**Hand-over after customer visit: corded circular saw for wood**

The customer runs a chain of building-supply stores. They want a hand-held mains saw for home builders and small joinery firms, who cut boards, sheet and framing on trestles. They expect to sell 100,000 a year.

What it must do:
- Take the blades already on their shelves: 185 mm across, 20 mm bore, plate 1.6 to 2.0 mm.
- Cut 55 mm deep when square and 38 mm at 45 degrees, with any bevel between.
- Run the blade at 4,300 to 5,500 rpm without load.
- Draw at least 1,000 W at 230 V through a plug without an earth contact.
- Accept their rip fence, a flat bar of 12.7 x 2 mm, at every depth and bevel.
- Let the user follow a pencil line, both square and at 45 degrees.

Limits:
- 4.2 kg at most, without blade and cord.
- 260 mm at most across the saw, measured along the blade's axis, to suit their carrying case.

Loads: a blade pinched in wet timber puts 7 N m on its spindle. Users push with up to 120 N on the middle of either grip.

Safety: EN 62841-1 and EN 62841-2-5. The blade must be covered again by itself after every cut, however the saw is held.

Service: the user changes a blade with one tool. The store's counter changes worn motor parts and the cord without taking the motor off the saw.

Surroundings: sawdust all the time, outdoor work in dry weather, storage in unheated garages.

Price: the shelf price is just under 100 euros, so factory cost must stay under 35 euros. The buyer would give up some lightness for that, but no cutting depth.

---

**What the brief comes down to**

I size the drive for 8 N m at the spindle and the grips for 150 N, a little over the brief. Three things pull against each other: cutting depth, which wants the motor high; width, which wants it short; and cost.

**1. A fast motor beside the blade, with one gear pair**

A motor on the blade's own shaft needs no gears. At 4,900 rpm, though, it needs about five times the torque, and so five times the rotor volume. A rotor of 41 x 45 mm would grow to some 230 mm long, which breaks the 260 mm limit once commutator and bearings are added. A motor in line with the cut, on a worm or bevel drive, is narrower than we need and costs more in gears and castings.

I take a 25,000 rpm universal motor of 1,100 W. Nine teeth driving 46 give 25,000 x 9/46 = 4,890 rpm. The saw is 230 mm wide, from the base's edge to the motor's end.

**2. The motor sits above the spindle**

The gear centres are 22.8 mm apart, and I set the motor almost straight above the spindle, at 80 degrees. At full depth its casing passes under 1 mm above the base's rim. Level with the spindle, it would sit 22.4 mm lower and cut the depth from 64 to about 42 mm.

**3. Depth by swinging, bevel by tilting**

Two upright columns would keep the handle's angle constant, but they need long guides that stay free of dust. I use one 6 mm hinge pin in front and a curved, slotted strap behind. A swing of 33.5 degrees covers cuts of 2 to 64 mm, and a wing nut clamps the strap.

For bevel, hinge bracket and strap turn on two shoulder rivets, 12 mm above the sole. A stud in a curved slot stops at 45 degrees. A set screw makes the square stop adjustable.

**4. One casting holds the gear centres**

The upper guard, gear case and motor's front seat are one A380 aluminium die casting. The front motor bearing and the spindle's inner bearing both sit in it, so no joint lies between them. The spindle's outer bearing sits in a cast box on a machined spigot. The box's 40 mm nose also carries the lower guard.

**5. Gears and shafts**

At 8 N m the teeth carry 8/0.01905 = 420 N, or 450 N with the radial part. The worst section of the pinion's neck is 6.2 mm across: 450 N x 9.2 mm / 23 mm³ = 180 MPa in bending. A long cove of 16 mm radius keeps the notch mild. Both shafts are hardened 42CrMo4 and the gear is case-hardened 16MnCr5. The 15 degree helix gives 112 N of thrust, which the ball bearings take.

**6. Changing a blade with one key**

A 2 mm plate slides on to flats on the armature shaft. There the bolt's torque is 5.1 times smaller than at the spindle, so I use a stamped part, whose hold at the bolt's full torque is to be tested. The inner flange's boss stands only 2 mm above the blade's seat, so the blade lifts off and slides out past the lower guard.

**7. A guard that shuts itself**

The lower guard is cast and opens 153 degrees. A tension spring shuts it on to a rubber stop, and a lever opens it by hand. The guard's inner rim is 2.2 mm outside the teeth.

**8. Insulation, air and service**

An insulating sleeve separates the rotor from its shaft. It stands out 7 mm past windings and commutator, and its end adds a step of at least 1 mm, which makes 8 mm of creepage. The fan draws air in at the motor's end, over brushes and windings, and blows it into the upper guard.

The brushes sit behind screwed caps. The cord, its clamp and the switch lie under a handle cover that comes off with the motor in place.

**9. Where the cost aim decides**

- *Base:* 2 mm steel, drawn and pierced. A 3 mm aluminium casting would save almost 0.2 kg, which the mass limit doesn't need, and it breaks more easily when dropped.
- *Handle:* one half is moulded with the motor housing, which saves a moulding and a joint.
- *Stock parts:* bearings, switch, brush units and screws are catalogue items.

**10. The front grip's arm**

A 150 N push in the middle of the grip acts 64.5 mm from its arm: 9.7 N m. Beside the bolt hole 12.6 x 4 mm of steel is left, so bending reaches 9,700/33.6 = 290 MPa. That calls for S355, not the base's soft DC01.

**How the pieces are made**

- *Die cast, then machined:* both guards and the bearing box. They need draft, even walls and channels that open one way for a slide.
- *Injection moulded in PA6-GF30:* motor housing, handle cover, fan, baffle, lever, grip, knob and cord clamp. They need draft and cored bosses; the housing needs slides for its brush holes.
- *Moulded rubber:* cord sleeve, guard stop and rear bearing cup.
- *Stamped:* base, quadrant, fence bridge, line guide, hinge bracket, strap, grip arm, cover plate, lock and blade washer. Each is of one thickness.
- *Turned, milled or hobbed, hardened, ground:* shafts and gear, with run-out for the hob.
- *Sintered:* both blade flanges, without undercuts.
- *Cold headed:* the pivot rivets.
- *Coiled from spring wire:* the springs of lower guard and lock.
- *Bought:* field and rotor winding, brushes, switch, capacitor, cord with plug, bearings, pins and fasteners.

**Order of assembly**

1. Wind the rotor on its shaft, press on the fan, turn the commutator and balance. Add lock and bearings.
2. Put the armature into the gear case. Fit brush holders, field, baffle and cord sleeve to the housing, and screw it on. Fit the brushes.
3. Wire cord, switch and capacitor; close the handle.
4. Build spindle, bearing box and gear as a unit, and screw it into the greased case.
5. Fit cover plate, stop, spring, lower guard and circlip.
6. Weld and paint the base, then rivet on bracket and strap.
7. Pin the base to the saw; fit the depth clamp, lever and front grip.
8. Fit the flanges and set the square stop.

**Check against the brief**

- Blades 185 x 20 mm: met, 2.2 mm from teeth to guard rim and almost 2 mm sideways to its lip. With plates of 1.6 to 2.0 mm the flanges' flats overlap by at least 1.7 mm.
- 55 mm square: met, 64 mm.
- 38 mm at 45 degrees: met at the shallower edge of the kerf, (76 + 2.6)/√2 − 12 = 43.6 mm.
- Bevel 0 to 45 degrees: met, the slot spans 47.
- Blade speed: not shown. It is 4,890 rpm if the winding's 25,000 rpm is its speed without load. The winder must confirm 21,980 to 28,110 rpm, or change the winding.
- 1,000 W without an earth contact: met, 1,100 W by the winding's rating, with a two-pin plug.
- Rip fence: fits as drawn, not shown for series parts. The slots are 13.5 x 2.5 mm; at full depth and bevel the chip deflector clears the bar by only 0.5 mm. The tolerances must be added up, and the deflector cut back if they exceed that.
- Pencil line: met, with one notch for each angle; at 45 degrees the kerf's middle crosses the sole at 3 + 12 − 4√2 = 9.3 mm, where the notch is.
- 4.2 kg: met, 3.7 kg by calculation, which leaves 0.5 kg for the riving knife and its changes.
- 260 mm: met, 230 mm.
- 7 N m: met at the pinion's neck, about 200 MPa with torsion and thrust against some 500 MPa in rotating bending; the other drive parts to be tested.
- 120 N: met for a single push on the front grip's arm, 290 MPa against S355's 355 MPa. Fatigue at its bolt hole must still be worked out; its screws and their bosses, the nylon handle and the grip are to be tested.
- Guard shuts itself: to be tested. I estimate 0.2 s at worst.
- One tool for the blade: met, a 5 mm hex key.
- Service with the motor on: met for brushes, switch and cord; missed for the motor's bearings, which need it off. The front one sits in the gear case behind the fan, where no cheap change frees it, so I must ask the buyer before release whether the counter may take the motor off for bearings.
- Dust and storage: to be tested. The bearings are sealed.
- EN 62841: missed for the riving knife; the rest is to be tested. What the standard asks of the knife must be settled with the test house first. Whatever it answers, timber that pinches the blade can throw the saw back at the user, so a knife must be added behind the blade before release. I still have to work out its thickness, between the blade's plate and its kerf, its mount, and how far guards and base must grow, because the lower guard's rim now sweeps through the knife's place. The model has none of this yet.
- 35 euros: not costed; suppliers' prices for 100,000 a year must settle it before release. Decision 9 serves it.

Weak spots still open:
- The guard's nose can catch on the board in cuts under 15 mm deep and in bevel cuts, where the user starts with the lever. The nose must be reshaped to ride up by itself.
- The rubber stop is squeezed hard when the guard falls shut, and its life needs an endurance run.
- The handle is 22.5 mm from the hood, and the trigger finger has about 25 mm; both are tight in thick gloves. I must ask the buyer whether users wear them.
- The armature may pass a critical speed below 25,000 rpm, so first samples must be run up and measured, and shaft or rear bearing cup stiffened if it does.
- The press fits of field and housing need proving on first mouldings.

design.py (build123d, millimetres) builds the pieces and their assembly, and ends with product, the parts list, where each made piece names the folder of its shop programs. Its other words: bodies: what moves as one, the first standing still; joins: how the copies of a body hold; joints: a tree, each at 0 in the pose drawn; after: joints that move first; holds_by: the pair that keeps a setting, or hand, or load; lifted: off the floor for this move; flexible: thin and springy; stops: copies that meet at the end of a range; couples: gears, screws, belts and cables; springs: their two ends; cables: drawn only; order: each copy with the way it comes from, and how far; show: about six seconds of the product at work; stands: false if it is held, hung or bolted down; comes_out: pulls right out; yearly: how many are made in a year; spec: the ratings, loads, sizes and flows of such a product. Part 1 of 2:

FILE: design.py
from functools import cache
from math import acos, atan, copysign, cos, degrees, pi, radians, sin, tan

from build123d import *


CUT = Mode.SUBTRACT


def around(r, angle, centre=(0, 0)):
    return centre[0] + r * cos(radians(angle)), centre[1] + r * sin(radians(angle))


# The saw's own frame: Z along the spindle toward the blade side, 0 at the blade's seat; Y up at full depth.
# Gears
MODULE, HELIX, SHIFT, BACKLASH = 0.8, 15, 0.4, 0.05
PINION_TEETH, GEAR_TEETH = 9, 46  # 25,000 rpm to 4,900 rpm
PINION_Z, GEAR_Z, MESH_Z = (-36, -24), (-35, -24.5), -30
MOTOR_ANGLE = 80
MOTOR_AT = around((PINION_TEETH + GEAR_TEETH) * MODULE / cos(radians(HELIX)) / 2, MOTOR_ANGLE)
# Ball bearings: bore, outside, width, inner ring, lower face
NOSE_BEARING = (15, 32, 9, 20.4, -15)  # 6002
TAIL_BEARING = (7, 19, 6, 10.8, -42)  # 607
FRONT_BEARING = (10, 26, 8, 15.1, -54)  # 6000
REAR_BEARING = (8, 22, 7, 12.5, -190)  # 608
K5, J7 = 0.006, 0.01  # a journal's oversize in its bearing, and a seat's undersize
NOSE_SEAT_R, TAIL_SEAT_R, FRONT_SEAT_R = ((b[1] - J7) / 2 for b in (NOSE_BEARING, TAIL_BEARING, FRONT_BEARING))
TAIL_FLOOR_Z = TAIL_BEARING[4] - 0.25  # the spindle's end float
CUP_R, CUP_FLOOR, CUP_SQUEEZE = 13, 2, 0.3  # rubber round the rear bearing
# Upper guard
WALL = 2.5
GUARD_R, WINDOW_R = 108.5, 70
FACE_Z, SEAM_Z, WALL_Z, BACK_Z = 12, -9, -19, -21.5
HINGE_AT, HINGE_D = (110, 7), 6
CASE_R, CASE_FLOOR_Z, RIB_Z = 21, -37, -38  # gear case, and where the die's halves meet in its ribs
SHELL_R, AIR_R, SPIGOT_Z, SPLIT_Z = 38.7, 36, -63, -60
SPIGOT_R, MOUTH_R, SPIGOT_ROOT_Z = 38.5, 38.55, SPLIT_Z + 0.5  # the machined spigot, and the motor housing's mouth on it
BOX_SCREWS, BOX_SCREW_D = [(-27, 0), (27, 0)], 4
MOTOR_ANGLES, MOTOR_SCREW_R = (217, 328, 85), 47.5
MOTOR_SCREWS = [around(MOTOR_SCREW_R, a, MOTOR_AT) for a in MOTOR_ANGLES]
PLATE_SCREWS = [around(40, a, MOTOR_AT) for a in (41, 131)]
STOP_AT, STOP_R, STOP_Z = MOTOR_SCREWS[1], 7.7, -9
SPACER_D = 8  # inside the stop
LUG_X, LUG_HOLE_D, OUTLET_Y, COLUMN_Z, SLIDE_DRAFT = -117, 6.6, 6.5, -41, 0.7
LUG_TIP, STRAP_ROOM = (-102, 47), 0.6  # the lug runs on as a roof over the depth strap, which leaves by a slot too narrow for a finger
ANCHOR_AT, ANCHOR_D, ANCHOR_Z = (-97.5, 18), 4, -24
ARROW = [(-67.5, 35.5, 1), (-53.5, 58, 70), (-32.5, 68.3, 2), (-35, 73, 2), (-53.5, 62, 60), (-65.3, 49, 0.5), (-68, 67.5, 2), (-73.3, 66.5, 2)]
TIP_Y, TIP_Z = -11.5, FACE_Z - 1.5  # the chip deflector ends in a 45 degree bevel, which clears a rip fence's bar at full bevel and depth
PINION_POCKET = [(0, -22), (9.2, -22, 7), (10, -46), (0, -46)]
# Lower guard and lever
LOWER_R, RETURN_R, LOWER_Z, RETURN_Z = 97, 71.3, (-9.5, -7.3), (5.5, 7.5)
RIM_ARC, LOWER_SEAM_Z, CLIP_SEAT_R = (182, 318), -1, 22.6
NOSE_R, HUB_R, BOX_Z, NOSE_Z = 20, 24.5, -16, -4.6
HOOK_AT = (0, 26.5)
STOP_RIB, STOP_RIB_Z = [(16, 0), (16, -11.5), (42, -14.8, 40), (52, -18.5, 3), (57, 0)], -15.4  # behind the side plate's edge, it meets the stop's rubber below the screw's head
LEVER_AT, LEVER_SEAT_Z, LEVER_Z = (-53, 14.5), 11.5, 13.5
PEG_AT, PEG_Z, PEG_SLOT = around(10.5, 180, LEVER_AT), LEVER_Z + 2, (5.4, 4.6)  # a peg of the guard stands in a slot under the lever, and keeps it from turning
OPENS = 153.5
# Blade clamp
FLANGE_R, BLADE_BORE, SPINDLE_FLATS, FLANGE_TOP_Z = 22, 20, 12, 9.5
SPINDLE_END_Z, PILOT_Z = -2, 2  # only the pilot stands above the seat, so a blade passes between it and the lower guard's lip
NOSE_D, NOSE_FLATS = 14.95, SPINDLE_FLATS - 0.05  # of the spindle's nose and the outer flange's dog
FLANGE_BORE = (15.05, SPINDLE_FLATS + 0.05)
GEAR_BORE, KEY, KEYWAY_R, KEY_Z = 12, (4, 8), 7.8, -30  # DIN 6885 key
# Motor
BARREL_R, END_Z, BAFFLE_Z, BRUSH_Z = 41.5, -197, -76, -168
STATOR_R, STATOR_Z, STATOR_SCREW_R = 36, (-137, -92), 31
ROTOR_R, ROTOR_BORE, ROTOR_Z, COMMUTATOR_R = 20.5, 12.92, (-182, -75), 13
INSULATION_R, INSULATION_OUT = 8.5, 7  # the shaft's sleeve stands out past commutator and windings, for 8 mm of creepage or more
COLLAR_D, COLLAR_FLATS, FLATS_Z, FAN_Z, SHOULDER_D = 13, 11, -62, -73, 15
PINION_NECK, COVE_R, COVE_SLOPE = 6, 16, 28  # the hob runs out along a cove that rises to the journal
KNURL, ROTOR_KNURL_Z = 5, (-115, -95)  # straight knurls under fan and rotor
HOLDER_D, HOLDER_R, BRUSH, TERMINAL = 17, (15, 20, 34, 40), (10, 6, 27), (12, 0.5)
DUCT_ANGLE = 52
DUCT_AT = around(42, DUCT_ANGLE, MOTOR_AT)
LOCK_Z, LOCK_T, LOCK_TRAVEL, LOCK_WIDTHS = -59.8, 2, 7, (12, 4)
# Handle
HANDLE_HALF, HANDLE_ROUND = 16, 10
HANDLE = [(-78, 4, 30), (-125, 37.5, 20), (-128.5, 56, 14), (-82, 99.5, 600), (-22.5, 144, 13), (-2.5, 140, 16), (12, 120, 200), (48, 61, 25), (33, 25, 15), (14, 4, 15)]
OPENING = [(-7, 105, 6), (-90, 43, 7), (-78, 33, 10), (12, 33, 8), (22, 61, 8)]
BAR = Location((-7, 105, SPLIT_Z), 37)  # along the underside of the grip
HANDLE_SCREWS = [(-110, 49), (-77, 77), (-8, 127), (19, 86.5), (-52, 15)]
SWITCH, SWITCH_AT, TRIGGER_AT, TRIGGER_TRAVEL = (40, 16, 17), BAR * Pos(-20, 21), BAR * Pos(-19.5, 3), 6
BUTTON_AT, BUTTON_D, BUTTON_TRAVEL = (SWITCH[0] / 3, 0), 7, 3  # the switch's lock-off, under the thumb on the motor side
CAPACITOR, CAPACITOR_AT = (7.5, 18, 13), BAR * Pos(-54, 20)
CLAMP_AT, CLAMP_PITCH, CORD_SQUEEZED = BAR * Location((-96, 23.5), 70), 17, 5.3  # a driver reaches both screws past the hood
CORD_D, SLEEVE_AT, SLEEVE_D, SLEEVE_Z = 7, (-71, 19), 13, -70
CORD_BEND, BELL_DEPTH, CORD_CREST = 3 * CORD_D, 6, (-89.5, 34.5, -53.5)  # the cord arches from the sleeve's bell mouth over to the clamp
# Front grip
GRIP_AT, ARM_ANGLE, ARM_Z, ARM_T, ARM_HOLES = (120, 68.5), 226, -34, 4, (45, 62)
ARM_SCREWS = [around(r, ARM_ANGLE, GRIP_AT) for r in ARM_HOLES]
GRIP_FLANGE_Z, GRIP_SEAT_Z, GRIP_END_Z = -44, -47, -146
# Tapped holes of the upper guard: places, thread, mouth, length of thread along Z
GUARD_TAPS = {
    "bearing box": (BOX_SCREWS, BOX_SCREW_D, WALL_Z, -10.3),
    "cover plate": (PLATE_SCREWS, 4, WALL_Z, -8.5),
    "lower motor": (MOTOR_SCREWS[:2], 5, COLUMN_Z, WALL_Z - COLUMN_Z),
    "upper motor": (MOTOR_SCREWS[2:], 5, COLUMN_Z, 13),
    "grip arm": (ARM_SCREWS, 5, ARM_Z + ARM_T, 12),
}
PITCH, TAP_ROOM = {4: 0.7, 5: 0.8, 6: 1}, 2

# The base's frame: x forward, y toward the motor, z = 0 at the sole.
BASE_X, BASE_Y, BASE_T, BASE_BEND, BASE_CORNER, RIM = (-119.5, 110), (-33, 95), 2, 2.5, 10, 9
RIB_ROOM = [(27, 31, 4), (22, 36, 4), (-50, 36, 4), (-55, 31, 4)]  # the lower guard's stop rib passes here at full bevel and depth
BLADE_OPENING = [(-111, -14.5, 4), (86, -14.5, 4), (86, 31, 4), *RIB_ROOM, (-111, 31, 10)]
BEADS, FENCE_SLOT = (50, 80), (88.5, 102, 3.5, 6)  # the slots take a rip fence's bar of 12.7 x 2
BRIDGE_X, BRIDGE_Y, FENCE_SCREW = (84.5, 109), (51, 80), (sum(FENCE_SLOT[:2]) / 2, 73)
SQUARE_SCREW, TAB_X, TAB_Y, TAB_Z = (98, 56), 93, (51, 61), 13.5  # the 0 degree stop, in a tab of the hinge bracket
SHEET_T, SHEET_BEND, PLAY = 2, 2, 0.2
PIN_X, PIN_Z, SWING = 96, 35.5, 33.5  # the depth hinge, and its travel to a 64 mm cut
PIVOT, PIVOT_D, TAIL_D, BEVEL = (3, 12), 6, 4.5, 45  # the bevel axis and its rivets
BEVEL_R, BEVEL_START, QUADRANT_R = 38, 12, 48
PAST_SQUARE, INDEX_ANGLE = 2, 24  # the slot's spare travel for the squaring screw, and the bracket's edge that reads the scale
STUD_AT = around(BEVEL_R, BEVEL_START, PIVOT)
WEB_X = BASE_X[1] - BASE_T
EAR_Y, EAR_HOLE_D = (-FACE_Z - 0.1, -BACK_Z + 0.1), HINGE_D + 0.05
STRAP_R, STRAP_W, STRAP_OVER, NECK = PIN_X - BASE_X[0] - BASE_T, 18, 3, 6.4
FOOT_X, FOOT_Y, GUIDE_SCREW = 125, (-22, 62), (117.5, 4)
NOTCHES = (-1, 9.3)  # the blade's line at 0 and 45 degrees
WASHER_T, LOCK_WASHER, GUIDE_WASHER = 1.6, (5.1, 9.2, 1.2), (3.2, 9, 0.8)


def outline(corners, mode=Mode.ADD):
    """Sketches a polygon; a third number rounds that corner."""
    face = Face(Wire.make_polygon([c[:2] for c in corners]))
    for x, y, r in (c for c in corners if len(c) == 3):
        face = face.fillet_2d(r, [face.vertices().sort_by_distance((x, y, 0))[0]])
    add(face, mode=mode)


def oblong(x0, x1, y0, y1, *r):
    return [(x0, y0, *r), (x1, y0, *r), (x1, y1, *r), (x0, y1, *r)]


def slab(corners, z0, z1, lean=0, edge=0, mode=Mode.ADD):
    """Extrudes a polygon from z0 to z1, with a draft of lean and a rounded far edge."""
    with BuildPart() as prism:
        with BuildSketch(Plane.XY.offset(z0)):
            outline(corners)
        extrude(amount=z1 - z0)
        if lean:
            draft(prism.faces().filter_by(Plane.XY, reverse=True), Plane((0, 0, z0), z_dir=(0, 0, z1 - z0)), lean)
        if edge:
            fillet(prism.faces().filter_by(Plane.XY).sort_by(Axis.Z)[-(z1 > z0)].edges(), edge)
    add(prism.part, mode=mode)


def turned(profile, at=(0, 0), mode=Mode.ADD, arc=(0, 360)):
    """Revolves a profile of (radius, z) about an axis along Z."""
    with BuildPart() as spun:
        with BuildSketch(Plane.XZ):
            outline(profile)
        revolve(axis=Axis.Z, revolution_arc=arc[1] - arc[0])
    add(Location(at, arc[0]) * spun.part, mode=mode)


def post(at, r, z0, z1, lean=0, mode=Mode.ADD):
    """A boss or hole of radius r at z0, which narrows toward z1 by the draft lean."""
    turned([(0, z0), (r, z0), (r - abs(z1 - z0) * tan(radians(lean)), z1), (0, z1)], at, mode)


def tapped(at, d, mouth, length):
    """A blind tapped hole, drilled on past its thread."""
    post(at, d / 2, mouth, mouth + length, mode=CUT)
    post(at, (d - PITCH[d]) / 2, mouth, mouth + length + copysign(TAP_ROOM, length), mode=CUT)


def flatted(d, flats, z0, z1, mode):
    """A round with two flats, which face Y."""
    with BuildPart() as bar:
        post((0, 0), d / 2, z0, z1)
        slab(oblong(-d, d, -flats / 2, flats / 2), z0, z1, mode=Mode.INTERSECT)
    add(bar.part, mode=mode)


def cut_flats(flats, z0, z1):
    for side in (-1, 1):
        slab(oblong(-10, 10, side * flats / 2, side * 10), z0, z1, mode=CUT)


def hexagon(flats):
    return [around(flats / 2 / cos(pi / 6), a) for a in range(0, 360, 60)]


# ---- Castings


@cache
def guard_channel():
    """The room for blade, lower guard and depth strap. It opens downward, for the die's slide."""
    strap_x = HINGE_AT[0] - STRAP_R - 0.1
    with BuildPart() as room:
        turned([(0, WALL_Z), (GUARD_R - WALL, WALL_Z, 2.5), (GUARD_R - WALL, FACE_Z - 2, 4), (0, FACE_Z - 2)], arc=(0, 180))
        with Locations(Rot(X=-90)):
            slab(oblong(strap_x, -strap_x, 2 - FACE_Z, -WALL_Z), 0, 110, SLIDE_DRAFT, mode=Mode.INTERSECT)
        with Locations(Location((0, 0, -PIVOT[0]), (-90, 0, 0))):
            slab(oblong(strap_x, -93, -10.2, 10.2), 0, 49.5, SLIDE_DRAFT)
        post(HINGE_AT, STRAP_R + STRAP_ROOM, WALL_Z - 1, FACE_Z, mode=Mode.INTERSECT)  # the roof follows the strap's arc
        with Locations(Location((0, 0, -PIVOT[0]), (-90, 0, 0))):
            for x, depth, half in ((LUG_X + 3.5, 16.5, 3.8), (-109.3, 24.5, 3.7)):  # cores out the lug
                slab(oblong(x, -100, -half, half), 0, depth, 1.5)
    return room.part


@cache
def guard_window():
    """The opening in the outer wall, as a sketch."""
    with BuildSketch() as window:
        with BuildLine():
            RadiusArc((-85, 0), (-68.5, 17), -14.5)
            ThreePointArc((-68.5, 17), around(WINDOW_R, 115), around(WINDOW_R, 72))
            ThreePointArc(around(WINDOW_R, 72), (59, 42), (75, 7))
            Polyline((75, 7), (88.5, 5.5), (100, -13.5), (100, -40), (-85, -40), (-85, 0))
        make_face()
    return window.sketch


@cache
def air_outlet():
    """The passage from the fan into the guard, above the gear case."""
    with BuildPart() as outlet:
        post(MOTOR_AT, AIR_R + 0.6, WALL_Z, RIB_Z, 1.2)
        slab(oblong(-50, 50, OUTLET_Y, 70), WALL_Z, RIB_Z, 1.2, mode=Mode.INTERSECT)
        post((0, 0), 23.7, WALL_Z, RIB_Z, -1.2, CUT)
    return outlet.part


@cache
def guard_body():
    with BuildPart() as guard:
        # hood, hinge boss and depth lug
        turned([(0, BACK_Z), (GUARD_R - 0.4, BACK_Z, 3), (GUARD_R, SEAM_Z), (GUARD_R - 0.6, FACE_Z, 5), (0, FACE_Z)], arc=(0, 180))
        for z in (FACE_Z, BACK_Z):
            slab([(100, 0), (116.5, 0, 6), (116.5, 13.5, 6.5), (100, 13.5)], SEAM_Z, z, 1.2)
        for z in (8.5, -15):
            slab([(LUG_X, 0), (-92, 0), (-92, LUG_TIP[1]), LUG_TIP, (-106.3, 34, 60), (LUG_X, 14.5, 2)], SEAM_Z, z, 1.2)
        for z0, z1 in ((8.5, 3.5), (-15, -9.5)):
            slab([(-114, 3.5, 1), (-109, 3.5, 1), (-108, 25, 0.8), (-114, 13.5, 1)], z0, z1, 3, mode=CUT)
        slab([(56.5, 44.5), (73, 6), (82, 6), (82, 12), (67, 35.5, 60)], FACE_Z, FACE_Z + 0.6)  # bead along the window
        add(guard_channel(), mode=CUT)
        extrude(Pos(Z=WALL_Z) * guard_window(), 40, (0, 0, 1), mode=CUT)
        # chip deflector and rotation arrow
        nose = [(75, 7), (88.5, 5.5), (100, -13.5), (104, -13.5), (107, -5), (101.5, 6.5), (79, 15)]
        slab(nose, FACE_Z - 2, FACE_Z)
        slab(nose, FACE_Z, FACE_Z + 2.2, 38)
        slab([(94.5, -3), (101.7, -13.3), (106, -4.5)], FACE_Z + 0.5, FACE_Z + 3.8, 28)
        with BuildSketch(Plane.YZ.offset(HINGE_AT[0])):
            outline([(TIP_Y, 0), (TIP_Y, TIP_Z), (TIP_Y + 6, TIP_Z + 6), (-15, TIP_Z + 6), (-15, 0)])
        extrude(amount=-20, mode=CUT)
        slab(ARROW, FACE_Z, FACE_Z - 0.7, mode=CUT)
        # inner wall, motor shell and screw columns
        slab([(-80, 1), (-66, -15, 8), (-20, -19), (20, -19), (57, -15, 7), (57, 1)], WALL_Z, BACK_Z)
        slab([(56.5, -2), (60, 5.5, 6), (82, 5.5, 10), (95, -2)], BACK_Z - 1, WALL_Z + 1, mode=CUT)
        # beads round cover plate and stop, a land, and a rib along the spring; low enough for the slide to pass
        for at, r, arc in ((MOTOR_AT, 45.5, (-4, 48)), (STOP_AT, STOP_R + 0.8, (-25, 65))):
            turned([(r, WALL_Z), (r + 0.3, WALL_Z + 0.5), (r + 2, WALL_Z + 0.5), (r + 2.3, WALL_Z)], at, arc=arc)
        slab([*[around(46.8, a, MOTOR_AT) for a in (24, 11, -2)], (53, 8), (60, 7), (61.5, 14, 15)], WALL_Z, WALL_Z + 0.3, 20)
        slab([(-58, 20), (-39.5, 22), (-39.5, 26), (-58, 23)], WALL_Z, WALL_Z + 0.4, 30)
        post(MOTOR_AT, SHELL_R, SPIGOT_Z, BACK_Z, -0.9)
        for at, angle in zip(MOTOR_SCREWS, MOTOR_ANGLES):
            post(at, 5, BACK_Z, COLUMN_Z, 1)
            with Locations(Location(MOTOR_AT, angle)):
                slab(oblong(AIR_R, MOTOR_SCREW_R, -1.6, 1.6), BACK_Z, COLUMN_Z, 1)
        for at in PLATE_SCREWS:
            post(at, 4.3, BACK_Z, -33, 2)
        for at in ARM_SCREWS:
            post(at, 5.3, BACK_Z, ARM_Z + ARM_T, 2)
        with Locations(Location(GRIP_AT, ARM_ANGLE)):  # ribs tie the grip arm's bosses to the wall
            for rib in ((36.5, ARM_HOLES[1] + 12, -1.4, 1.4), *[(x - 1.4, x + 1.4, -13, 13) for x in ARM_HOLES]):
                slab(oblong(*rib), BACK_Z, ARM_Z + ARM_T + 2, 2)
        post(ANCHOR_AT, 4.5, BACK_Z, ANCHOR_Z, 2)
        post(MOTOR_AT, AIR_R + 0.6, SPIGOT_Z, BACK_Z, 0.9, CUT)
        # gear case, air outlet, ribs and bearing bosses
        post((0, 0), 24.8, WALL_Z, CASE_FLOOR_Z - WALL, 1.2)
        slab(oblong(-30, 38, OUTLET_Y - 2.3, OUTLET_Y + 0.7), BACK_Z, CASE_FLOOR_Z - WALL, 1.2)
        for side in (-1, 1):
            slab(oblong(side * 22, side * 32.5, -4.4, 5, 2), BACK_Z, -33.5, 2)
        for x, y, z in ((22.9, -8.2, -38.5), (29, -4.2, -33), (32.5, 0.2, -33)):  # blunt the wedges beside the shell
            post((x, y), 1.9, BACK_Z, z, 1)
        add(air_outlet(), mode=CUT)
        with Locations(MOTOR_AT):
            for z in (-22, -45):
                for rib in ((11, 37.5, -1.3, 1.3), (8, 36.5, 6.7, 9.3), (28.5, 37, -8.3, -5.7), (-37, -10, 5, 7.6), (-0.3, 2.3, 11, 37.5)):
                    slab(oblong(*rib), RIB_Z, z, 1.2)
        for r, top, arc in ((28, -22, (-36, 1)), (28, -22, (167, 216)), (25, -34, (18, 166))):  # the deep ring keeps fingers from the fan
            turned([(r, top), (r - 0.4, RIB_Z), (r - 0.2, -45), (r + 2, -45), (r + 2.2, RIB_Z), (r + 1.8, top)], MOTOR_AT, arc=arc)
        post((0, 0), 12.5, CASE_FLOOR_Z, -45, 2)
        turned([(0, -19.5), (12.2, -19.5, 9.5), (12.6, -36), (15.4, -36, 1), (15.8, RIB_Z), (15.4, FRONT_BEARING[4]), (0, FRONT_BEARING[4])], MOTOR_AT)
        # gear cavity, pinion pocket, bearing seats and the lock's guides
        turned([(0, WALL_Z), (CASE_R, WALL_Z), (CASE_R, WALL_Z - 3.5), (20.6, WALL_Z - 3.5), (20.2, CASE_FLOOR_Z, 1), (0, CASE_FLOOR_Z)], mode=CUT)
        turned(PINION_POCKET, MOTOR_AT, CUT)
        post((0, 0), TAIL_SEAT_R, CASE_FLOOR_Z, TAIL_FLOOR_Z, mode=CUT)
        post((0, 0), 7, TAIL_FLOOR_Z, TAIL_FLOOR_Z - 0.6, mode=CUT)
        post(MOTOR_AT, FRONT_SEAT_R, FRONT_BEARING[4], FRONT_BEARING[4] + FRONT_BEARING[2], mode=CUT)
        with Locations(MOTOR_AT):
            for side, width in zip((1, -1), LOCK_WIDTHS):
                slab(oblong(side * 30, side * 45, -width / 2 - 0.2, width / 2 + 0.2), LOCK_Z + LOCK_T + 0.4, SPIGOT_Z, -2, mode=CUT)
    return guard.part


@cache
def make_upper_guard():
    with BuildPart() as guard:
        add(guard_body())
        for places, d, mouth, depth in GUARD_TAPS.values():
            for at in places:
                tapped(at, d, mouth, depth)
        post(ANCHOR_AT, ANCHOR_D / 2, WALL_Z + 1, ANCHOR_Z, mode=CUT)
        post(HINGE_AT, HINGE_D / 2, FACE_Z, BACK_Z, mode=CUT)
        turned(oblong(SPIGOT_R, SHELL_R + 1, SPIGOT_Z, SPIGOT_ROOT_Z), MOTOR_AT, CUT)
        with Locations(Location((LUG_X, HINGE_AT[1], -PIVOT[0]), (0, 90, 0))):
            post((0, 0), LUG_HOLE_D / 2, -1, 5, mode=CUT)
    return guard.part

@cache
def lower_channel():
    """The room for the blade in the lower guard. It opens upward, for the die's slide."""
    with BuildPart() as room:
        turned([(0, -9), (LOWER_R - 2.3, -9), (LOWER_R - 2.3, 9), (0, 9)])
        slab([(60, 40), around(80, RIM_ARC[1]), around(125, RIM_ARC[1]), (100, 40)], -9, 9)
        with Locations(Location((0, 40, 0), (90, 0, 0))):
            slab(oblong(-110, 110, LOWER_Z[1] - 0.5, RETURN_Z[0] + 0.5), 0, 140, SLIDE_DRAFT, mode=Mode.INTERSECT)
    return room.part


@cache
def make_lower_guard():
    back, front = LOWER_Z[0], RETURN_Z[1]
    side_plate = [(-74, -3), (-55, -9), (-26, -13, 4), (-18, -5), (20, -7), (48, -10.5, 60), (82, -31, 26), (82, -53, 14), (70, -66), (0, -90), (-70, -55)]
    with BuildPart() as stop_rib:
        slab(side_plate, back, STOP_RIB_Z, 2)
        slab(STOP_RIB, back, STOP_RIB_Z, 22, mode=Mode.INTERSECT)
    with BuildPart() as guard:
        turned([(RETURN_R, back), (LOWER_R - 0.25, back, 3), (LOWER_R, LOWER_SEAM_Z), (LOWER_R - 0.25, front, 3), (RETURN_R, front)], arc=(RIM_ARC[0], RIM_ARC[1] + 8))
        slab([(42, -57), (61, -41.5, 10), (72.5, -54.5, 12), *[around(r, RIM_ARC[1]) for r in (94, 110)], (95, -50), (70, -30), (40, -40)], 4, front, mode=CUT)
        slab(oblong(-4, 4, -LOWER_R, 1 - LOWER_R), LOWER_SEAM_Z - 2, LOWER_SEAM_Z + 2)  # flat for the gate
        # side plate, stop rib, hub and spring lug
        slab(side_plate, back, -5)
        add(stop_rib.part)
        turned([(0, -5), (HUB_R, -5), (HUB_R, back), (22.7, back), (22.5, BOX_Z + 0.2), (0, BOX_Z + 0.2)])
        slab([(-8, 21), (-4.5, 29.5, 2.5), (2.5, 29.5, 2.5), (5.5, 21)], back, -5)
        # arm, seat, peg and key rib for the lever
        slab([(-68, -27), (-55.5, 0, 10), (-45, 10, 5), (-49, 28.5, 2), (-61.5, 29, 2), (-69, 12, 40), (-69, -2.5), (-74, -2.6)], 4, front)
        slab([(-66, -21.5), (-56.2, 0), (-59, 7), (-68.3, 7), (-69.5, -8, 60)], front, front + 0.8, 35)
        slab(oblong(-64.5, -62, 0, 5.5, 1), front + 0.8, front + 1.6, 10)
        post(LEVER_AT, 5, front, LEVER_SEAT_Z, 2)
        post(PEG_AT, 2.4, front, PEG_Z, 2)
        slab(oblong(-61, -50.5, 22.8, 27.8, 1.5), front, 16, 2, 1)
        add(lower_channel(), mode=CUT)
        with Locations(Location((-55, -9, back + 0.9), -7.85) * Rot(X=-18)):  # bevel on the plate's upper edge
            slab([(2, -6), (27, -6), (27, 1), (0, 1)], 0, 3, mode=CUT)
        post((0, 0), NOSE_R + 0.06, BOX_Z, 0, mode=CUT)
        post((0, 0), CLIP_SEAT_R, CLIP_Z - 0.1, 0, mode=CUT)
        post(LEVER_AT, 2, 4, LEVER_SEAT_Z, mode=CUT)
        post(HOOK_AT, 1.3, back, 0, mode=CUT)
        post((73.5, -49.5), 2.7, back, 0, 2, CUT)
    return guard.part


BOX_FLANGE = [(-35.5, 0, 5.8), (-20, -14), (20, -14), (35.5, 0, 5.8), (20, 14), (-20, 14)]
CLIP_D, CLIP_Z, CLIP_T, CLIP_W, GROOVE_W = 38.5, -7.8, 1.5, 2.3, 1.6  # snap ring SW 40
SINK_D, SINK_HOLE_D, SUNK_HEAD_D = 9.4, 4.5, 8.4  # ISO 15065 countersink, in which an ISO 7046 M4 head lies flush
LIP_R = 12  # the lip over the bearing


@cache
def make_bearing_box():
    seat_r, seat_z = NOSE_SEAT_R, NOSE_BEARING[4] + NOSE_BEARING[2]
    with BuildPart() as box:
        post((0, 0), HUB_R, WALL_Z, BOX_Z, 2)
        slab(BOX_FLANGE, WALL_Z, BOX_Z, 2)
        post((0, 0), CASE_R - 0.02, WALL_Z, WALL_Z - 3)
        groove = [(NOSE_R, CLIP_Z), (CLIP_D / 2, CLIP_Z), (CLIP_D / 2, CLIP_Z + GROOVE_W), (NOSE_R, CLIP_Z + GROOVE_W)]
        turned([(0, BOX_Z), (NOSE_R, BOX_Z), *groove, (NOSE_R, NOSE_Z), (0, NOSE_Z)])
        turned([(0, WALL_Z - 3), (seat_r, WALL_Z - 3), (seat_r, seat_z), (LIP_R, seat_z), (LIP_R, NOSE_Z), (0, NOSE_Z)], mode=CUT)
        with Locations(*[(*at, BOX_Z) for at in BOX_SCREWS]):
            CounterSinkHole(SINK_HOLE_D / 2, SINK_D / 2, 4.5, 90)
    return box.part


# ---- Drive


def helical_teeth(count, shift, z0, z1, hand):
    """An involute wheel with a tooth on +X at MESH_Z."""
    across = MODULE / cos(radians(HELIX))
    pitch, pressure = count * across / 2, atan(tan(radians(20)) / cos(radians(HELIX)))
    base, root, tip = pitch * cos(pressure), pitch - MODULE * (1.25 - shift), pitch + MODULE * (1 + shift)
    twist = hand * degrees(tan(radians(HELIX)) / pitch)

    def half(r):
        roll = acos(min(base / r, 1))
        return degrees((pi / 2 + 2 * shift * tan(radians(20)) - BACKLASH / across) / count + tan(pressure) - pressure - tan(roll) + roll)

    radii = [root + (tip - root) * k / 5 for k in range(6)]
    with BuildSketch(Plane.XY.offset(z0)) as section:
        with BuildLine():
            for k in range(count):
                a = 360 * k / count + twist * (z0 - MESH_Z)
                for side in (-1, 1):
                    Spline([around(r, a + side * half(r)) for r in radii])
                Line(around(tip, a - half(tip)), around(tip, a + half(tip)))
                Line(around(root, a + half(root)), around(root, a + 360 / count - half(root)))
        make_face()
    add(Solid.extrude_linear_with_rotation(section.sketch.face(), (0, 0, z0), (0, 0, z1 - z0), twist * (z1 - z0)))


@cache
def make_gear():
    with BuildPart() as gear:
        helical_teeth(GEAR_TEETH, -SHIFT, *GEAR_Z, -1)
        post((0, 0), GEAR_BORE / 2, *GEAR_Z, mode=CUT)
        slab(oblong(0, KEYWAY_R, -KEY[0] / 2, KEY[0] / 2), *GEAR_Z, mode=CUT)
    return gear.part


# Shafts as steps: diameter, from z, to z
SPINDLE = [(TAIL_BEARING[0] + K5, -42, -36), (10, -36, GEAR_Z[0]), (GEAR_BORE + 0.02, *GEAR_Z), (19, GEAR_Z[1], -15), (NOSE_BEARING[0] + K5, -15, -6), (NOSE_D, -6, SPINDLE_END_Z)]
SHAFT = [(REAR_BEARING[0] + K5, -190, -183), (11, -183, ROTOR_Z[0]), (COLLAR_D, *ROTOR_Z), (SHOULDER_D, ROTOR_Z[1], FAN_Z), (COLLAR_D, FAN_Z, -54), (FRONT_BEARING[0] + K5, -54, -45)]
COVE_Z = SHAFT[-1][2] + (SHAFT[-1][0] - PINION_NECK) / 2 / tan(radians(COVE_SLOPE))
SPINDLE_FLAT_Z, BOLT_HOLE_Z = -5.5, -15


def stepped(steps):
    turned([(0, steps[0][1]), *[(d / 2, z) for d, *ends in steps for z in ends], (0, steps[-1][2])])


@cache
def make_spindle():
    with BuildPart() as spindle:
        stepped(SPINDLE)
        cut_flats(NOSE_FLATS, SPINDLE_FLAT_Z, SPINDLE_END_Z)
        tapped((0, 0), 6, SPINDLE_END_Z, BOLT_HOLE_Z - SPINDLE_END_Z)
        add(Pos(GEAR_BORE / 2 - 2.5, 0, KEY_Z) * make_key(), mode=CUT)
    return spindle.part


@cache
def make_armature_shaft():
    d, _, z = SHAFT[-1]
    with BuildPart() as shaft:
        stepped(SHAFT)
        turned([(0, z), (d / 2, z), (PINION_NECK / 2, COVE_Z, COVE_R), (PINION_NECK / 2, PINION_Z[0]), (0, PINION_Z[0])])
        helical_teeth(PINION_TEETH, SHIFT, *PINION_Z, 1)
        cut_flats(COLLAR_FLATS, FLATS_Z, FRONT_BEARING[4])
    return shaft.part


@cache
def make_inner_flange():
    pilot = BLADE_BORE / 2 - 0.03  # takes the blade's 20 mm bore
    with BuildPart() as flange:
        turned([(0, -6), (10, -6), (10, -4), (FLANGE_R, -4), (FLANGE_R, 0), (17, 0), (16.5, -0.3), (pilot, -0.3), (pilot, PILOT_Z), (0, PILOT_Z)])
        flatted(*FLANGE_BORE, -6, PILOT_Z, CUT)
        post((0, 0), FLANGE_BORE[0] / 2, -6, SPINDLE_FLAT_Z + 0.3, mode=CUT)
    return flange.part


BOLT_ROOM_R = 3.3


@cache
def make_outer_flange():
    recess = PILOT_Z + 0.4
    with BuildPart() as flange:
        turned([(0, recess), (10.3, recess), (10.6, 0.4), (16.5, 0.4), (17, 0), (FLANGE_R, 0), (FLANGE_R, 3), (FLANGE_R - 0.4, 3), (10.5, FLANGE_TOP_Z), (0, FLANGE_TOP_Z)])
        flatted(NOSE_D, NOSE_FLATS, SPINDLE_END_Z + 0.3, recess, Mode.ADD)  # a dog, driven by the inner flange's flats
        post((0, 0), BOLT_ROOM_R, SPINDLE_END_Z, FLANGE_TOP_Z, mode=CUT)
    return flange.part


def make_ring(inside, outside, height):
    with BuildPart() as ring:
        turned(oblong(inside / 2, outside / 2, 0, height))
    return ring.part


BLADE_WASHER = (6.4, 19, 3)


def make_blade_washer():
    return make_ring(*BLADE_WASHER)


# ---- Mouldings


@cache
def handle_body(wall, side):
    """Half of the handle loop, less a wall all round; side 1 faces the blade."""
    with BuildPart() as body:
        with BuildSketch(Plane.XY.offset(SPLIT_Z)):
            outline(HANDLE)
            outline(OPENING, CUT)
            if wall:
                offset(amount=-wall)
        extrude(amount=side * (HANDLE_HALF - wall))
        draft(body.faces().filter_by(Plane.XY, reverse=True), Plane((0, 0, SPLIT_Z), z_dir=(0, 0, side)), 1.5)
        fillet(body.faces().filter_by(Plane.XY).sort_by(Axis.Z)[-(side > 0)].edges(), HANDLE_ROUND - wall)
    return body.part


def barrel(wall, mode=Mode.ADD):
    mouth = BARREL_R - (BARREL_R - MOUTH_R) * wall / WALL
    turned([(0, SPLIT_Z), (mouth, SPLIT_Z), (BARREL_R - 1.7 - wall, END_Z + wall, 9 - wall), (0, END_Z + wall)], MOTOR_AT, mode)


def wire_duct(wall, mode=Mode.ADD):
    turned([(0, SPLIT_Z), (7.5 - wall, SPLIT_Z), (7 - wall, -94 + wall, 6 - wall), (0, -94 + wall)], DUCT_AT, mode)


def trigger_window(side, mode=Mode.ADD):
    with Locations(TRIGGER_AT):
        slab(oblong(-15.3, 15.3, -7, 3), side * 7.3, 0, -1, mode=mode)


def lock_notch(mode=Mode.ADD):
    slab(oblong(-40, -33, MOTOR_AT[1] - 3, MOTOR_AT[1] + 3), SPLIT_Z, SPLIT_Z + 3, mode=mode)


def handle_fittings(side):
    """What both halves have: cradles for switch and capacitor, and the trigger's window."""
    for (length, width, height), place in ((SWITCH, SWITCH_AT), (CAPACITOR, CAPACITOR_AT)):
        with Locations(place):
            slab(oblong(-length / 2 - 3.5, length / 2 + 3.5, -0.8, 0.8), side * 14, side * 2.5, 0.5)
            for u in (-length / 3, length / 3):
                slab(oblong(u - 0.8, u + 0.8, -width / 2 - 3.5, width / 2 + 3.5), side * 14, side * 2.5, 0.5)
            slab(oblong(-length / 2 - 0.1, length / 2 + 0.1, -width / 2 - 0.1, width / 2 + 0.1), side * (height / 2 + 0.1), 0, -0.6, mode=CUT)
    trigger_window(side, CUT)


STATOR_SCREWS = [around(STATOR_SCREW_R, a, MOTOR_AT) for a in (90, 270)]
BRUSH_PLACES = [Location((*MOTOR_AT, BRUSH_Z), (0, a, 0)) for a in (90, -90)]
LUG_Z, WELL_Z, STATOR_WELL_Z = SPLIT_Z - 10, SPLIT_Z - 4.5, -158
HOLDER_SCREWS, HOLDER_SCREW_Z = [around(28, a, MOTOR_AT) for a in (0, 180)], BRUSH_Z - HOLDER_D / 2 - 13.04  # their points bite the holders
BRUSH_BLOCKS, STATOR_BLOCKS = ([Location(MOTOR_AT, a + b) for b in (0, 180)] for a in (0, 90))


def end_pockets(more=0):
    """Cores out the blocks on the end wall that carry the brush holders and the stator."""
    with Locations(*BRUSH_BLOCKS):
        slab(oblong(20.5 - more, 36 + more, -8.7 - more, 8.7 + more, 2), END_Z, BRUSH_Z - 11 + more, 1, mode=CUT)
    with Locations(*STATOR_BLOCKS):
        slab(oblong(26.6 - more, 37.2 + more, -4.4 - more, 4.4 + more, 2.5), END_Z, STATOR_WELL_Z + more, 0.7, mode=CUT)


@cache
def make_motor_housing():  # with the handle's far half
    with BuildPart() as hollow:
        add(handle_body(WALL, -1))
        barrel(0, CUT)
    with BuildPart() as bore:  # its ribs and blocks seat stator, baffle and brush holders
        barrel(WALL)
        with Locations(*[Location(MOTOR_AT, a) for a in range(30, 360, 60)]):
            slab(oblong(STATOR_R - 2, 42, -1.65, 1.65), END_Z, BAFFLE_Z, 0.5, mode=CUT)
        (ledge, top), seat = STATOR_Z, STATOR_R - 0.1  # the ribs grip the stack without draft, between a ledge and a lead-in
        turned([(0, ledge), (seat, ledge), (seat, top), (seat + 0.5, top + 3), (seat + 0.65, BAFFLE_Z), (0, BAFFLE_Z)], MOTOR_AT)
        post(MOTOR_AT, MOUTH_R + 0.4, SPLIT_Z, SPLIT_Z - 1, 30)  # lead-in, so that a tight mouth stretches on to the spigot
        with Locations(*STATOR_BLOCKS):
            slab(oblong(24.2, 46, -6.8, 6.8, 4.5), END_Z, STATOR_WELL_Z + WALL, 0.7, 1, CUT)
        with Locations(*BRUSH_BLOCKS):
            slab(oblong(17.7, 42, -11.4, 11.4), END_Z, BRUSH_Z, 1, mode=CUT)
        with Locations(*BRUSH_PLACES):
            post((0, 0), 10.8, 18.2, 42, mode=CUT)
    with BuildPart() as housing:
        add(handle_body(0, -1))
        barrel(0)
        wire_duct(0)
        for at, angle in zip(MOTOR_SCREWS, MOTOR_ANGLES):
            with Locations(Location(MOTOR_AT, angle)):
                slab([(38, -5.5), (53, -5.5, 5.4), (53, 5.5, 5.4), (38, 5.5)], SPLIT_Z, LUG_Z, 1)
                slab(oblong(BARREL_R, BARREL_R + 1.4, -3, 3), LUG_Z, SPLIT_Z - 3, 1, mode=CUT)  # cores out the lug's root
            post(at, 5.3, SPLIT_Z, COLUMN_Z, 0.7)
            for z in (LUG_Z, COLUMN_Z):
                post(at, 2.7, SPLIT_Z, z, -0.6, CUT)
        add(hollow.part, mode=CUT)
        add(bore.part, mode=CUT)
        # bosses for stator and rear bearing, brush holes and air inlets
        for at in STATOR_SCREWS:
            post(at, 4.3, STATOR_WELL_Z, STATOR_Z[0], 0.6)
            post(at, 1.8, STATOR_Z[0], STATOR_WELL_Z + 2, 0.55, CUT)
        post(MOTOR_AT, CUP_R + 2.3, END_Z + 2, REAR_BEARING[4] + 8, 1)
        post(MOTOR_AT, CUP_R - CUP_SQUEEZE + 0.05, REAR_BEARING[4] + 8, REAR_BEARING[4] - CUP_FLOOR + CUP_SQUEEZE, 0.6, CUT)
        post(MOTOR_AT, 9, REAR_BEARING[4], END_Z + WALL, 1, CUT)
        end_pockets()
        for at in HOLDER_SCREWS:
            post(at, 3.7, BRUSH_Z - 11, HOLDER_SCREW_Z + 0.6, 1)
            post(at, 1.45, HOLDER_SCREW_Z + 0.6, BRUSH_Z - 7, 0.55, CUT)
        with Locations(*BRUSH_PLACES):
            post((0, 0), HOLDER_D / 2, HOLDER_R[1], 45, mode=CUT)
            post((0, 0), 7.2, 17, HOLDER_R[1], mode=CUT)
        with Locations(*[Location(MOTOR_AT, a + b) for a in (0, 90, 180, 270) for b in ((41, 55, 69) if a % 180 == 0 else (21, 35, 49))]):
            slab(oblong(19, 35, -1.65, 1.65, 1.5), END_Z, END_Z + 5, 1, mode=CUT)
        wire_duct(WALL, CUT)
        # handle
        for at in HANDLE_SCREWS:
            post(at, 6.6, SPLIT_Z - 14, SPLIT_Z, 1)
            post(at, 4.4, SPLIT_Z - HANDLE_HALF, WELL_Z, 1, CUT)
            post(at, 4.4, SPLIT_Z, SPLIT_Z - 1.5, mode=CUT)
            post(at, 2.25, SPLIT_Z, WELL_Z, mode=CUT)
        handle_fittings(-1)
        with Locations(SWITCH_AT):
            post(BUTTON_AT, BUTTON_D / 2 + 2.3, -14, -SWITCH[2] / 2 - 0.1, 1)
            post(BUTTON_AT, BUTTON_D / 2 + 0.25, -HANDLE_HALF, 0, mode=CUT)
        post(SLEEVE_AT, 9, SPLIT_Z - 13.6, SLEEVE_Z, 1)
        post(SLEEVE_AT, SLEEVE_D / 2 - 0.2, SLEEVE_Z, SPLIT_Z - HANDLE_HALF, -0.6, CUT)
        with Locations(CLAMP_AT):
            slab(oblong(-1, 1, -CLAMP_PITCH / 2, CLAMP_PITCH / 2), -14, -CORD_SQUEEZED, 1)
            for v in (-CLAMP_PITCH / 2, CLAMP_PITCH / 2):
                post((0, v), 3.75, -14, 0, 1)
                post((0, v), 1.45, 0, -13.5, 0.55, CUT)
    return housing.part


@cache
def make_handle_cover():
    with BuildPart() as hollow:
        add(handle_body(WALL, 1))
        post(MOTOR_AT, SHELL_R + 3, SPLIT_Z, SPLIT_Z + HANDLE_HALF, -2, CUT)
    with BuildPart() as cover:
        add(handle_body(0, 1))
        add(hollow.part, mode=CUT)
        post(MOTOR_AT, SHELL_R + 0.6, SPLIT_Z, SPLIT_Z + HANDLE_HALF, -2, CUT)
        lock_notch(CUT)
        for at in HANDLE_SCREWS:
            post(at, 4.4, SPLIT_Z + 14, SPLIT_Z - 1.5, 0.9)
            post(at, 1.8, SPLIT_Z - 1.5, SPLIT_Z + 13.5, 0.55, CUT)
        handle_fittings(1)
        with BuildSketch(Plane.XY.offset(SPLIT_Z + HANDLE_HALF)):
            SlotArc(GROOVE, 2.6)
        extrude(amount=-0.8, mode=CUT)
    return cover.part


GROOVE = FilletPolyline((-95, 58.5), (-64, 89), (-25, 118), (-11, 120), radius=(300, 25)).wire()


@cache
def make_fan():
    with BuildPart() as fan:
        turned([(0, -63.8), (31, -63.8), (31, -65.6), (8.8, -65.6), (8.6, FAN_Z), (0, FAN_Z)])
        with PolarLocations(0, 20):
            slab(oblong(16, 30.8, -0.65, 0.65), -65.6, FAN_Z, 1)
        post((0, 0), COLLAR_D / 2 - 0.04, FAN_Z, FAN_Z + KNURL, mode=CUT)
        post((0, 0), 6.9, -63.8, FAN_Z + KNURL, 2, CUT)
    return fan.part


@cache
def make_baffle():
    r = MOUTH_R - 0.2
    with BuildPart() as baffle:
        turned([(r - 1.8, SPIGOT_Z), (r, SPIGOT_Z), (r - 0.25, BAFFLE_Z, 1), (23, BAFFLE_Z), (23, BAFFLE_Z + 1.7), (r - 2, BAFFLE_Z + 1.7, 0.5)])
        slab(oblong(0.2 - r, 1.8 - r, -1.9, 1.9), SPIGOT_Z, LOCK_Z - 0.1, 1)  # keys the baffle, and keeps the lock's tail off the fan
    return baffle.part


LEVER_BASE = [(-45.3, 22.7, 7.4), (-45.3, 7, 7.4), (-57, 6.5, 10), (-77, 12), (-75, 22.7)]
LEVER_PADDLE = [(-74.5, 22.7), (-75.5, 13, 0.8), (-109, 22.8, 1), (-108.5, 26.8, 1)]
LEVER_POCKET = [(-77.5, 20.8, 0.5), (-78, 16, 0.5), (-95, 21, 0.5), (-95, 22.9, 0.5)]


@cache
def make_lift_lever():
    with BuildPart() as lever:
        slab(LEVER_BASE, LEVER_Z, LEVER_Z + 4, 2, 0.6)
        slab(LEVER_PADDLE, LEVER_Z, 28, 1.5, 0.6)
        post(LEVER_AT, 6.5, LEVER_Z, LEVER_SEAT_Z, 2)
        slab(LEVER_POCKET, LEVER_Z, 26, 1, mode=CUT)
        slab([(-48.2, 19.3, 4.4), (-48.2, 9.7, 4.4), (-59, 9.7, 0.8), (-57.7, 19.3, 0.8)], LEVER_Z + 4, LEVER_Z, 2, mode=CUT)
        post(LEVER_AT, 2.2, LEVER_SEAT_Z, LEVER_Z, mode=CUT)
        with BuildSketch(Plane.XY.offset(LEVER_Z)), Locations(PEG_AT):
            SlotOverall(*PEG_SLOT)
        extrude(amount=PEG_Z + 0.3 - LEVER_Z, taper=2, mode=CUT)
    return lever.part


@cache
def make_front_grip():
    with BuildPart() as grip:
        outside = [(8.1, ARM_Z, 0.5), (8.4, GRIP_FLANGE_Z, 1), (27, GRIP_FLANGE_Z, 1), (27, GRIP_SEAT_Z, 1), (15.8, GRIP_SEAT_Z, 1), (14.8, GRIP_END_Z, 1)]
        inside = [(12.8, GRIP_END_Z), (11.9, GRIP_SEAT_Z), (9.9, GRIP_SEAT_Z), (9.7, GRIP_SEAT_Z - 6), (6, GRIP_SEAT_Z - 6), (6, GRIP_SEAT_Z), (4.3, GRIP_SEAT_Z), (4.15, ARM_Z)]
        turned(outside + inside)
        slab(hexagon(13.1), GRIP_SEAT_Z, GRIP_SEAT_Z - 6, -0.6, mode=CUT)  # keys the M8 bolt's head
    return grip.part


KNOB_H, KNOB_SEAT = 12, 6.5

@cache
def make_bevel_knob():
    with BuildPart() as knob:
        post((0, 0), 6.8, 0, KNOB_H, -5)
        slab(oblong(-14, 14, -2.1, 2.1, 1.5), KNOB_H, 2.5, 1)
        post((0, 0), 3.2, 0, KNOB_SEAT, 0.6, CUT)
        slab(hexagon(9.95), KNOB_SEAT, KNOB_H, mode=CUT)  # grips an M6 nut
    return knob.part


@cache
def make_cord_clamp():
    with BuildPart() as clamp:
        slab(oblong(-4, 4, -12.5, 12.5, 3.5), 0, 3, 1)
        for v in (-CLAMP_PITCH / 2, CLAMP_PITCH / 2):
            post((0, v), 1.9, 0, 3, mode=CUT)
    return clamp.part


@cache
def make_cord_sleeve():
    with BuildPart() as sleeve:
        bell = [(CORD_D / 2, 4.5 - BELL_DEPTH, CORD_BEND - CORD_D / 2), (6, 3)]  # the mouth follows the cord's bend
        turned([*bell, (8.5, 3), (8.5, 0), (SLEEVE_D / 2, 0), (SLEEVE_D / 2, -10), (5, -60), (CORD_D / 2, -60)])
    return sleeve.part


@cache
def make_bearing_cup():
    r, top = REAR_BEARING[1] / 2 - CUP_SQUEEZE, REAR_BEARING[2]
    with BuildPart() as cup:
        turned([(9, -CUP_FLOOR), (CUP_R, -CUP_FLOOR, 0.8), (CUP_R, top), (r, top), (r, 0), (9, 0)])
    return cup.part


@cache
def make_stop_sleeve():
    bore = SPACER_D / 2 - 0.1  # stretches on to its spacer
    with BuildPart() as stop:
        turned([(bore, WALL_Z), (STOP_R, WALL_Z), (STOP_R, STOP_Z + 2, 0.8), (5, STOP_Z + 2), (5, STOP_Z), (bore, STOP_Z)], STOP_AT)
    return stop.part


# ---- Sheet metal


@cache
def base_form(wall, top):
    """The drawn tray, less a wall, up to the height top."""
    (x0, x1), (y0, y1) = BASE_X, BASE_Y
    with BuildPart() as tray:
        slab(oblong(x0 + wall, x1 - wall, y0 + wall, y1 - wall, BASE_CORNER - wall), top, wall, edge=BASE_BEND + BASE_T - wall)
        for y in BEADS:
            slab(oblong(-98, 62, y - 4.5, y + 4.5, 4.4), wall, wall + 1.5, 55, mode=CUT)
        slab(oblong(74, 100, 64, 82, 8), wall, wall + FENCE_SLOT[2] - BASE_T, 55, mode=CUT)  # seat of the rip fence, level with the slots' floor
    return tray.part


@cache
def make_base():
    y, z = PIVOT
    with BuildPart() as base:
        add(base_form(0, 20))
        add(base_form(BASE_T, 20), mode=CUT)
        with BuildSketch(Plane.YZ):  # the rim rises to an ear at each end
            outline([(-40, RIM), (y - 13, RIM, 3), (y - 6, z + 7, 6), (y + 6, z + 7, 6), (y + 13, RIM, 3), (100, RIM), (100, 30), (-40, 30)])
            with Locations(PIVOT):
                Circle(TAIL_D / 2 + 0.05)
        extrude(amount=130, both=True, mode=CUT)
        slab(BLADE_OPENING, -1, 3, mode=CUT)
        with BuildSketch(Plane.XZ):
            outline(oblong(*FENCE_SLOT, 1))
        extrude(amount=40, mode=CUT)
        with BuildSketch(Plane.XZ.offset(-BASE_Y[1])):
            outline(oblong(*FENCE_SLOT, 1))
        extrude(amount=5, mode=CUT)
    return base.part


def bend(place, length, r=SHEET_BEND, t=SHEET_T):
    """A quarter bend about the Z of place, from its +X to its +Y."""
    with Locations(place):
        turned(oblong(r, r + t, 0, length), arc=(0, 90))


def arc_slot(r, start, end, width, centre):
    """Sketches a slot along an arc."""
    SlotArc(Edge.make_three_point_arc(*[around(r, a, centre) for a in (start, (start + end) / 2, end)]), width, mode=CUT)


TIGHT_BEND, COLLAR_H = 1, 1.3


def tapped_collar(at, d, z):
    """A drawn and tapped collar that stands on a sheet whose underside is at z."""
    post(at, (d + SHEET_T) / 2, z + SHEET_T, z + SHEET_T + COLLAR_H)
    post(at, d / 2, z, z + SHEET_T + COLLAR_H, mode=CUT)


BRIDGE_BEND_X, BRIDGE_BEND_Z = BRIDGE_X[0] + SHEET_T + TIGHT_BEND, RIM - TIGHT_BEND
BRIDGE_TOP = [(BRIDGE_BEND_X, BRIDGE_Y[0]), (BRIDGE_X[1], BRIDGE_Y[0], 1), (BRIDGE_X[1], BRIDGE_Y[1], 1), (BRIDGE_BEND_X, BRIDGE_Y[1])]
BRIDGE_LEG = [(BRIDGE_Y[0], BRIDGE_BEND_Z), (BRIDGE_Y[0], BASE_T, 1), (62, BASE_T, 1), (64.5, FENCE_SLOT[2], 1), (BRIDGE_Y[1], FENCE_SLOT[2], 1), (BRIDGE_Y[1], BRIDGE_BEND_Z)]


@cache
def make_fence_bridge():  # spans the fence's bar, from the base's floor and seat to its front rim
    with BuildPart() as bridge:
        with BuildSketch(Plane.YZ.offset(BRIDGE_X[0])):
            outline(BRIDGE_LEG)
        extrude(amount=SHEET_T)
        bend(Location((BRIDGE_BEND_X, BRIDGE_Y[1], BRIDGE_BEND_Z), (90, 0, 90)), BRIDGE_Y[1] - BRIDGE_Y[0], TIGHT_BEND)
        slab(BRIDGE_TOP, RIM, RIM + SHEET_T)
        tapped_collar(FENCE_SCREW, 5, RIM)
    return bridge.part


FOOT_Z = TIGHT_BEND + SHEET_T
TICKS, TICK_R, TICK = [INDEX_ANGLE + a for a in range(0, BEVEL + 1, 5)], 44.5, (3, 0.6)


@cache
def quadrant_upright():
    with BuildSketch() as upright:
        outline([(FOOT_Y[0], FOOT_Z), (FOOT_Y[0], 8, 2), (11, 8, 2), (13, PIVOT[1] + QUADRANT_R - 0.2, 3), (*around(QUADRANT_R / cos(radians(37)), 37, PIVOT), QUADRANT_R - 8), (PIVOT[0] + QUADRANT_R, 8, 2), (FOOT_Y[1], 8, 2), (FOOT_Y[1], FOOT_Z)])
        arc_slot(BEVEL_R, BEVEL_START - PAST_SQUARE, BEVEL_START + BEVEL, 6.2, PIVOT)
    return upright.sketch


QUADRANT_FOOT = [(BASE_X[1] + FOOT_Z, FOOT_Y[0]), (121.5, FOOT_Y[0], 1), (121.5, 34, 2), (FOOT_X, 40, 2), (FOOT_X, FOOT_Y[1], 2), (BASE_X[1] + FOOT_Z, FOOT_Y[1])]


@cache
def make_quadrant():
    with BuildPart() as quadrant:
        extrude(Plane.YZ.offset(BASE_X[1]) * quadrant_upright(), SHEET_T)
        bend(Location((BASE_X[1] + FOOT_Z, FOOT_Y[1], FOOT_Z), (90, 0, 180)), FOOT_Y[1] - FOOT_Y[0], TIGHT_BEND)
        slab(QUADRANT_FOOT, 0, SHEET_T)
        tapped_collar(GUIDE_SCREW, 3, 0)
        with BuildSketch(Plane.YZ.offset(BASE_X[1])):
            with Locations(*[Location(around(TICK_R, a, PIVOT), a) for a in TICKS]):
                Rectangle(*TICK)
        extrude(amount=0.2, mode=CUT)
    return quadrant.part


GUIDE_T = 1.5


@cache
def make_line_guide():
    notches = [c for y in NOTCHES for c in ((FOOT_X, y - 1.8), (FOOT_X - 2.4, y, 0.5), (FOOT_X, y + 1.8))]
    with BuildPart() as guide:
        slab([(113, -21, 1), (FOOT_X, -21, 2), *notches, (FOOT_X, 28, 2), (113, 28, 1)], SHEET_T, SHEET_T + GUIDE_T)
        post(GUIDE_SCREW, 2.9, SHEET_T, SHEET_T + GUIDE_T, mode=CUT)  # leaves room to set the notch to the kerf
    return guide.part


EAR_X, EAR_TOP, EAR_BOTTOMS = WEB_X - SHEET_T - SHEET_BEND, 42.5, (22, 28.5)
WEB_Y = (EAR_Y[0] + SHEET_BEND, EAR_Y[1] - SHEET_BEND)
TAB_ROOT_Z = TAB_Z + SHEET_T + SHEET_BEND
TAB = [(EAR_X, TAB_Y[0]), (EAR_X, TAB_Y[1]), (TAB_X, TAB_Y[1], 3), (TAB_X, TAB_Y[0], 3)]


@cache
def bracket_web():
    (y0, y1), (y, z) = WEB_Y, PIVOT
    heel, index = (around(r, INDEX_ANGLE, PIVOT) for r in (33, QUADRANT_R + 2))
    arm = [(45, 11, 6), (49, TAB_ROOT_Z, 2), (TAB_Y[1], TAB_ROOT_Z), (TAB_Y[1], 26, 4), (*index, 3), (*heel, 8)]
    with BuildSketch() as web:
        outline([(y0, EAR_TOP), (y0, 19, 2), (y - 4.5, z - 6.3, 5), (y + 8, z - 6.3, 8), *arm, (y1 - 2, heel[1], 1.2), (y1 - 2, EAR_BOTTOMS[1], 1.2), (y1, EAR_BOTTOMS[1]), (y1, EAR_TOP)])
        with Locations(PIVOT):
            Circle(PIVOT_D / 2 + 0.08, mode=CUT)
        with Locations(STUD_AT):
            Circle(3, mode=CUT)
    return web.sketch


@cache
def bracket_ear(bottom):
    with BuildSketch() as ear:
        outline([(EAR_X, bottom), (EAR_X, EAR_TOP), (PIN_X - 7, EAR_TOP, 6.9), (PIN_X - 7, 28.5 + (28.5 - bottom) * 0.45, 6.9), (EAR_X - 1.5, bottom)])
    return ear.sketch
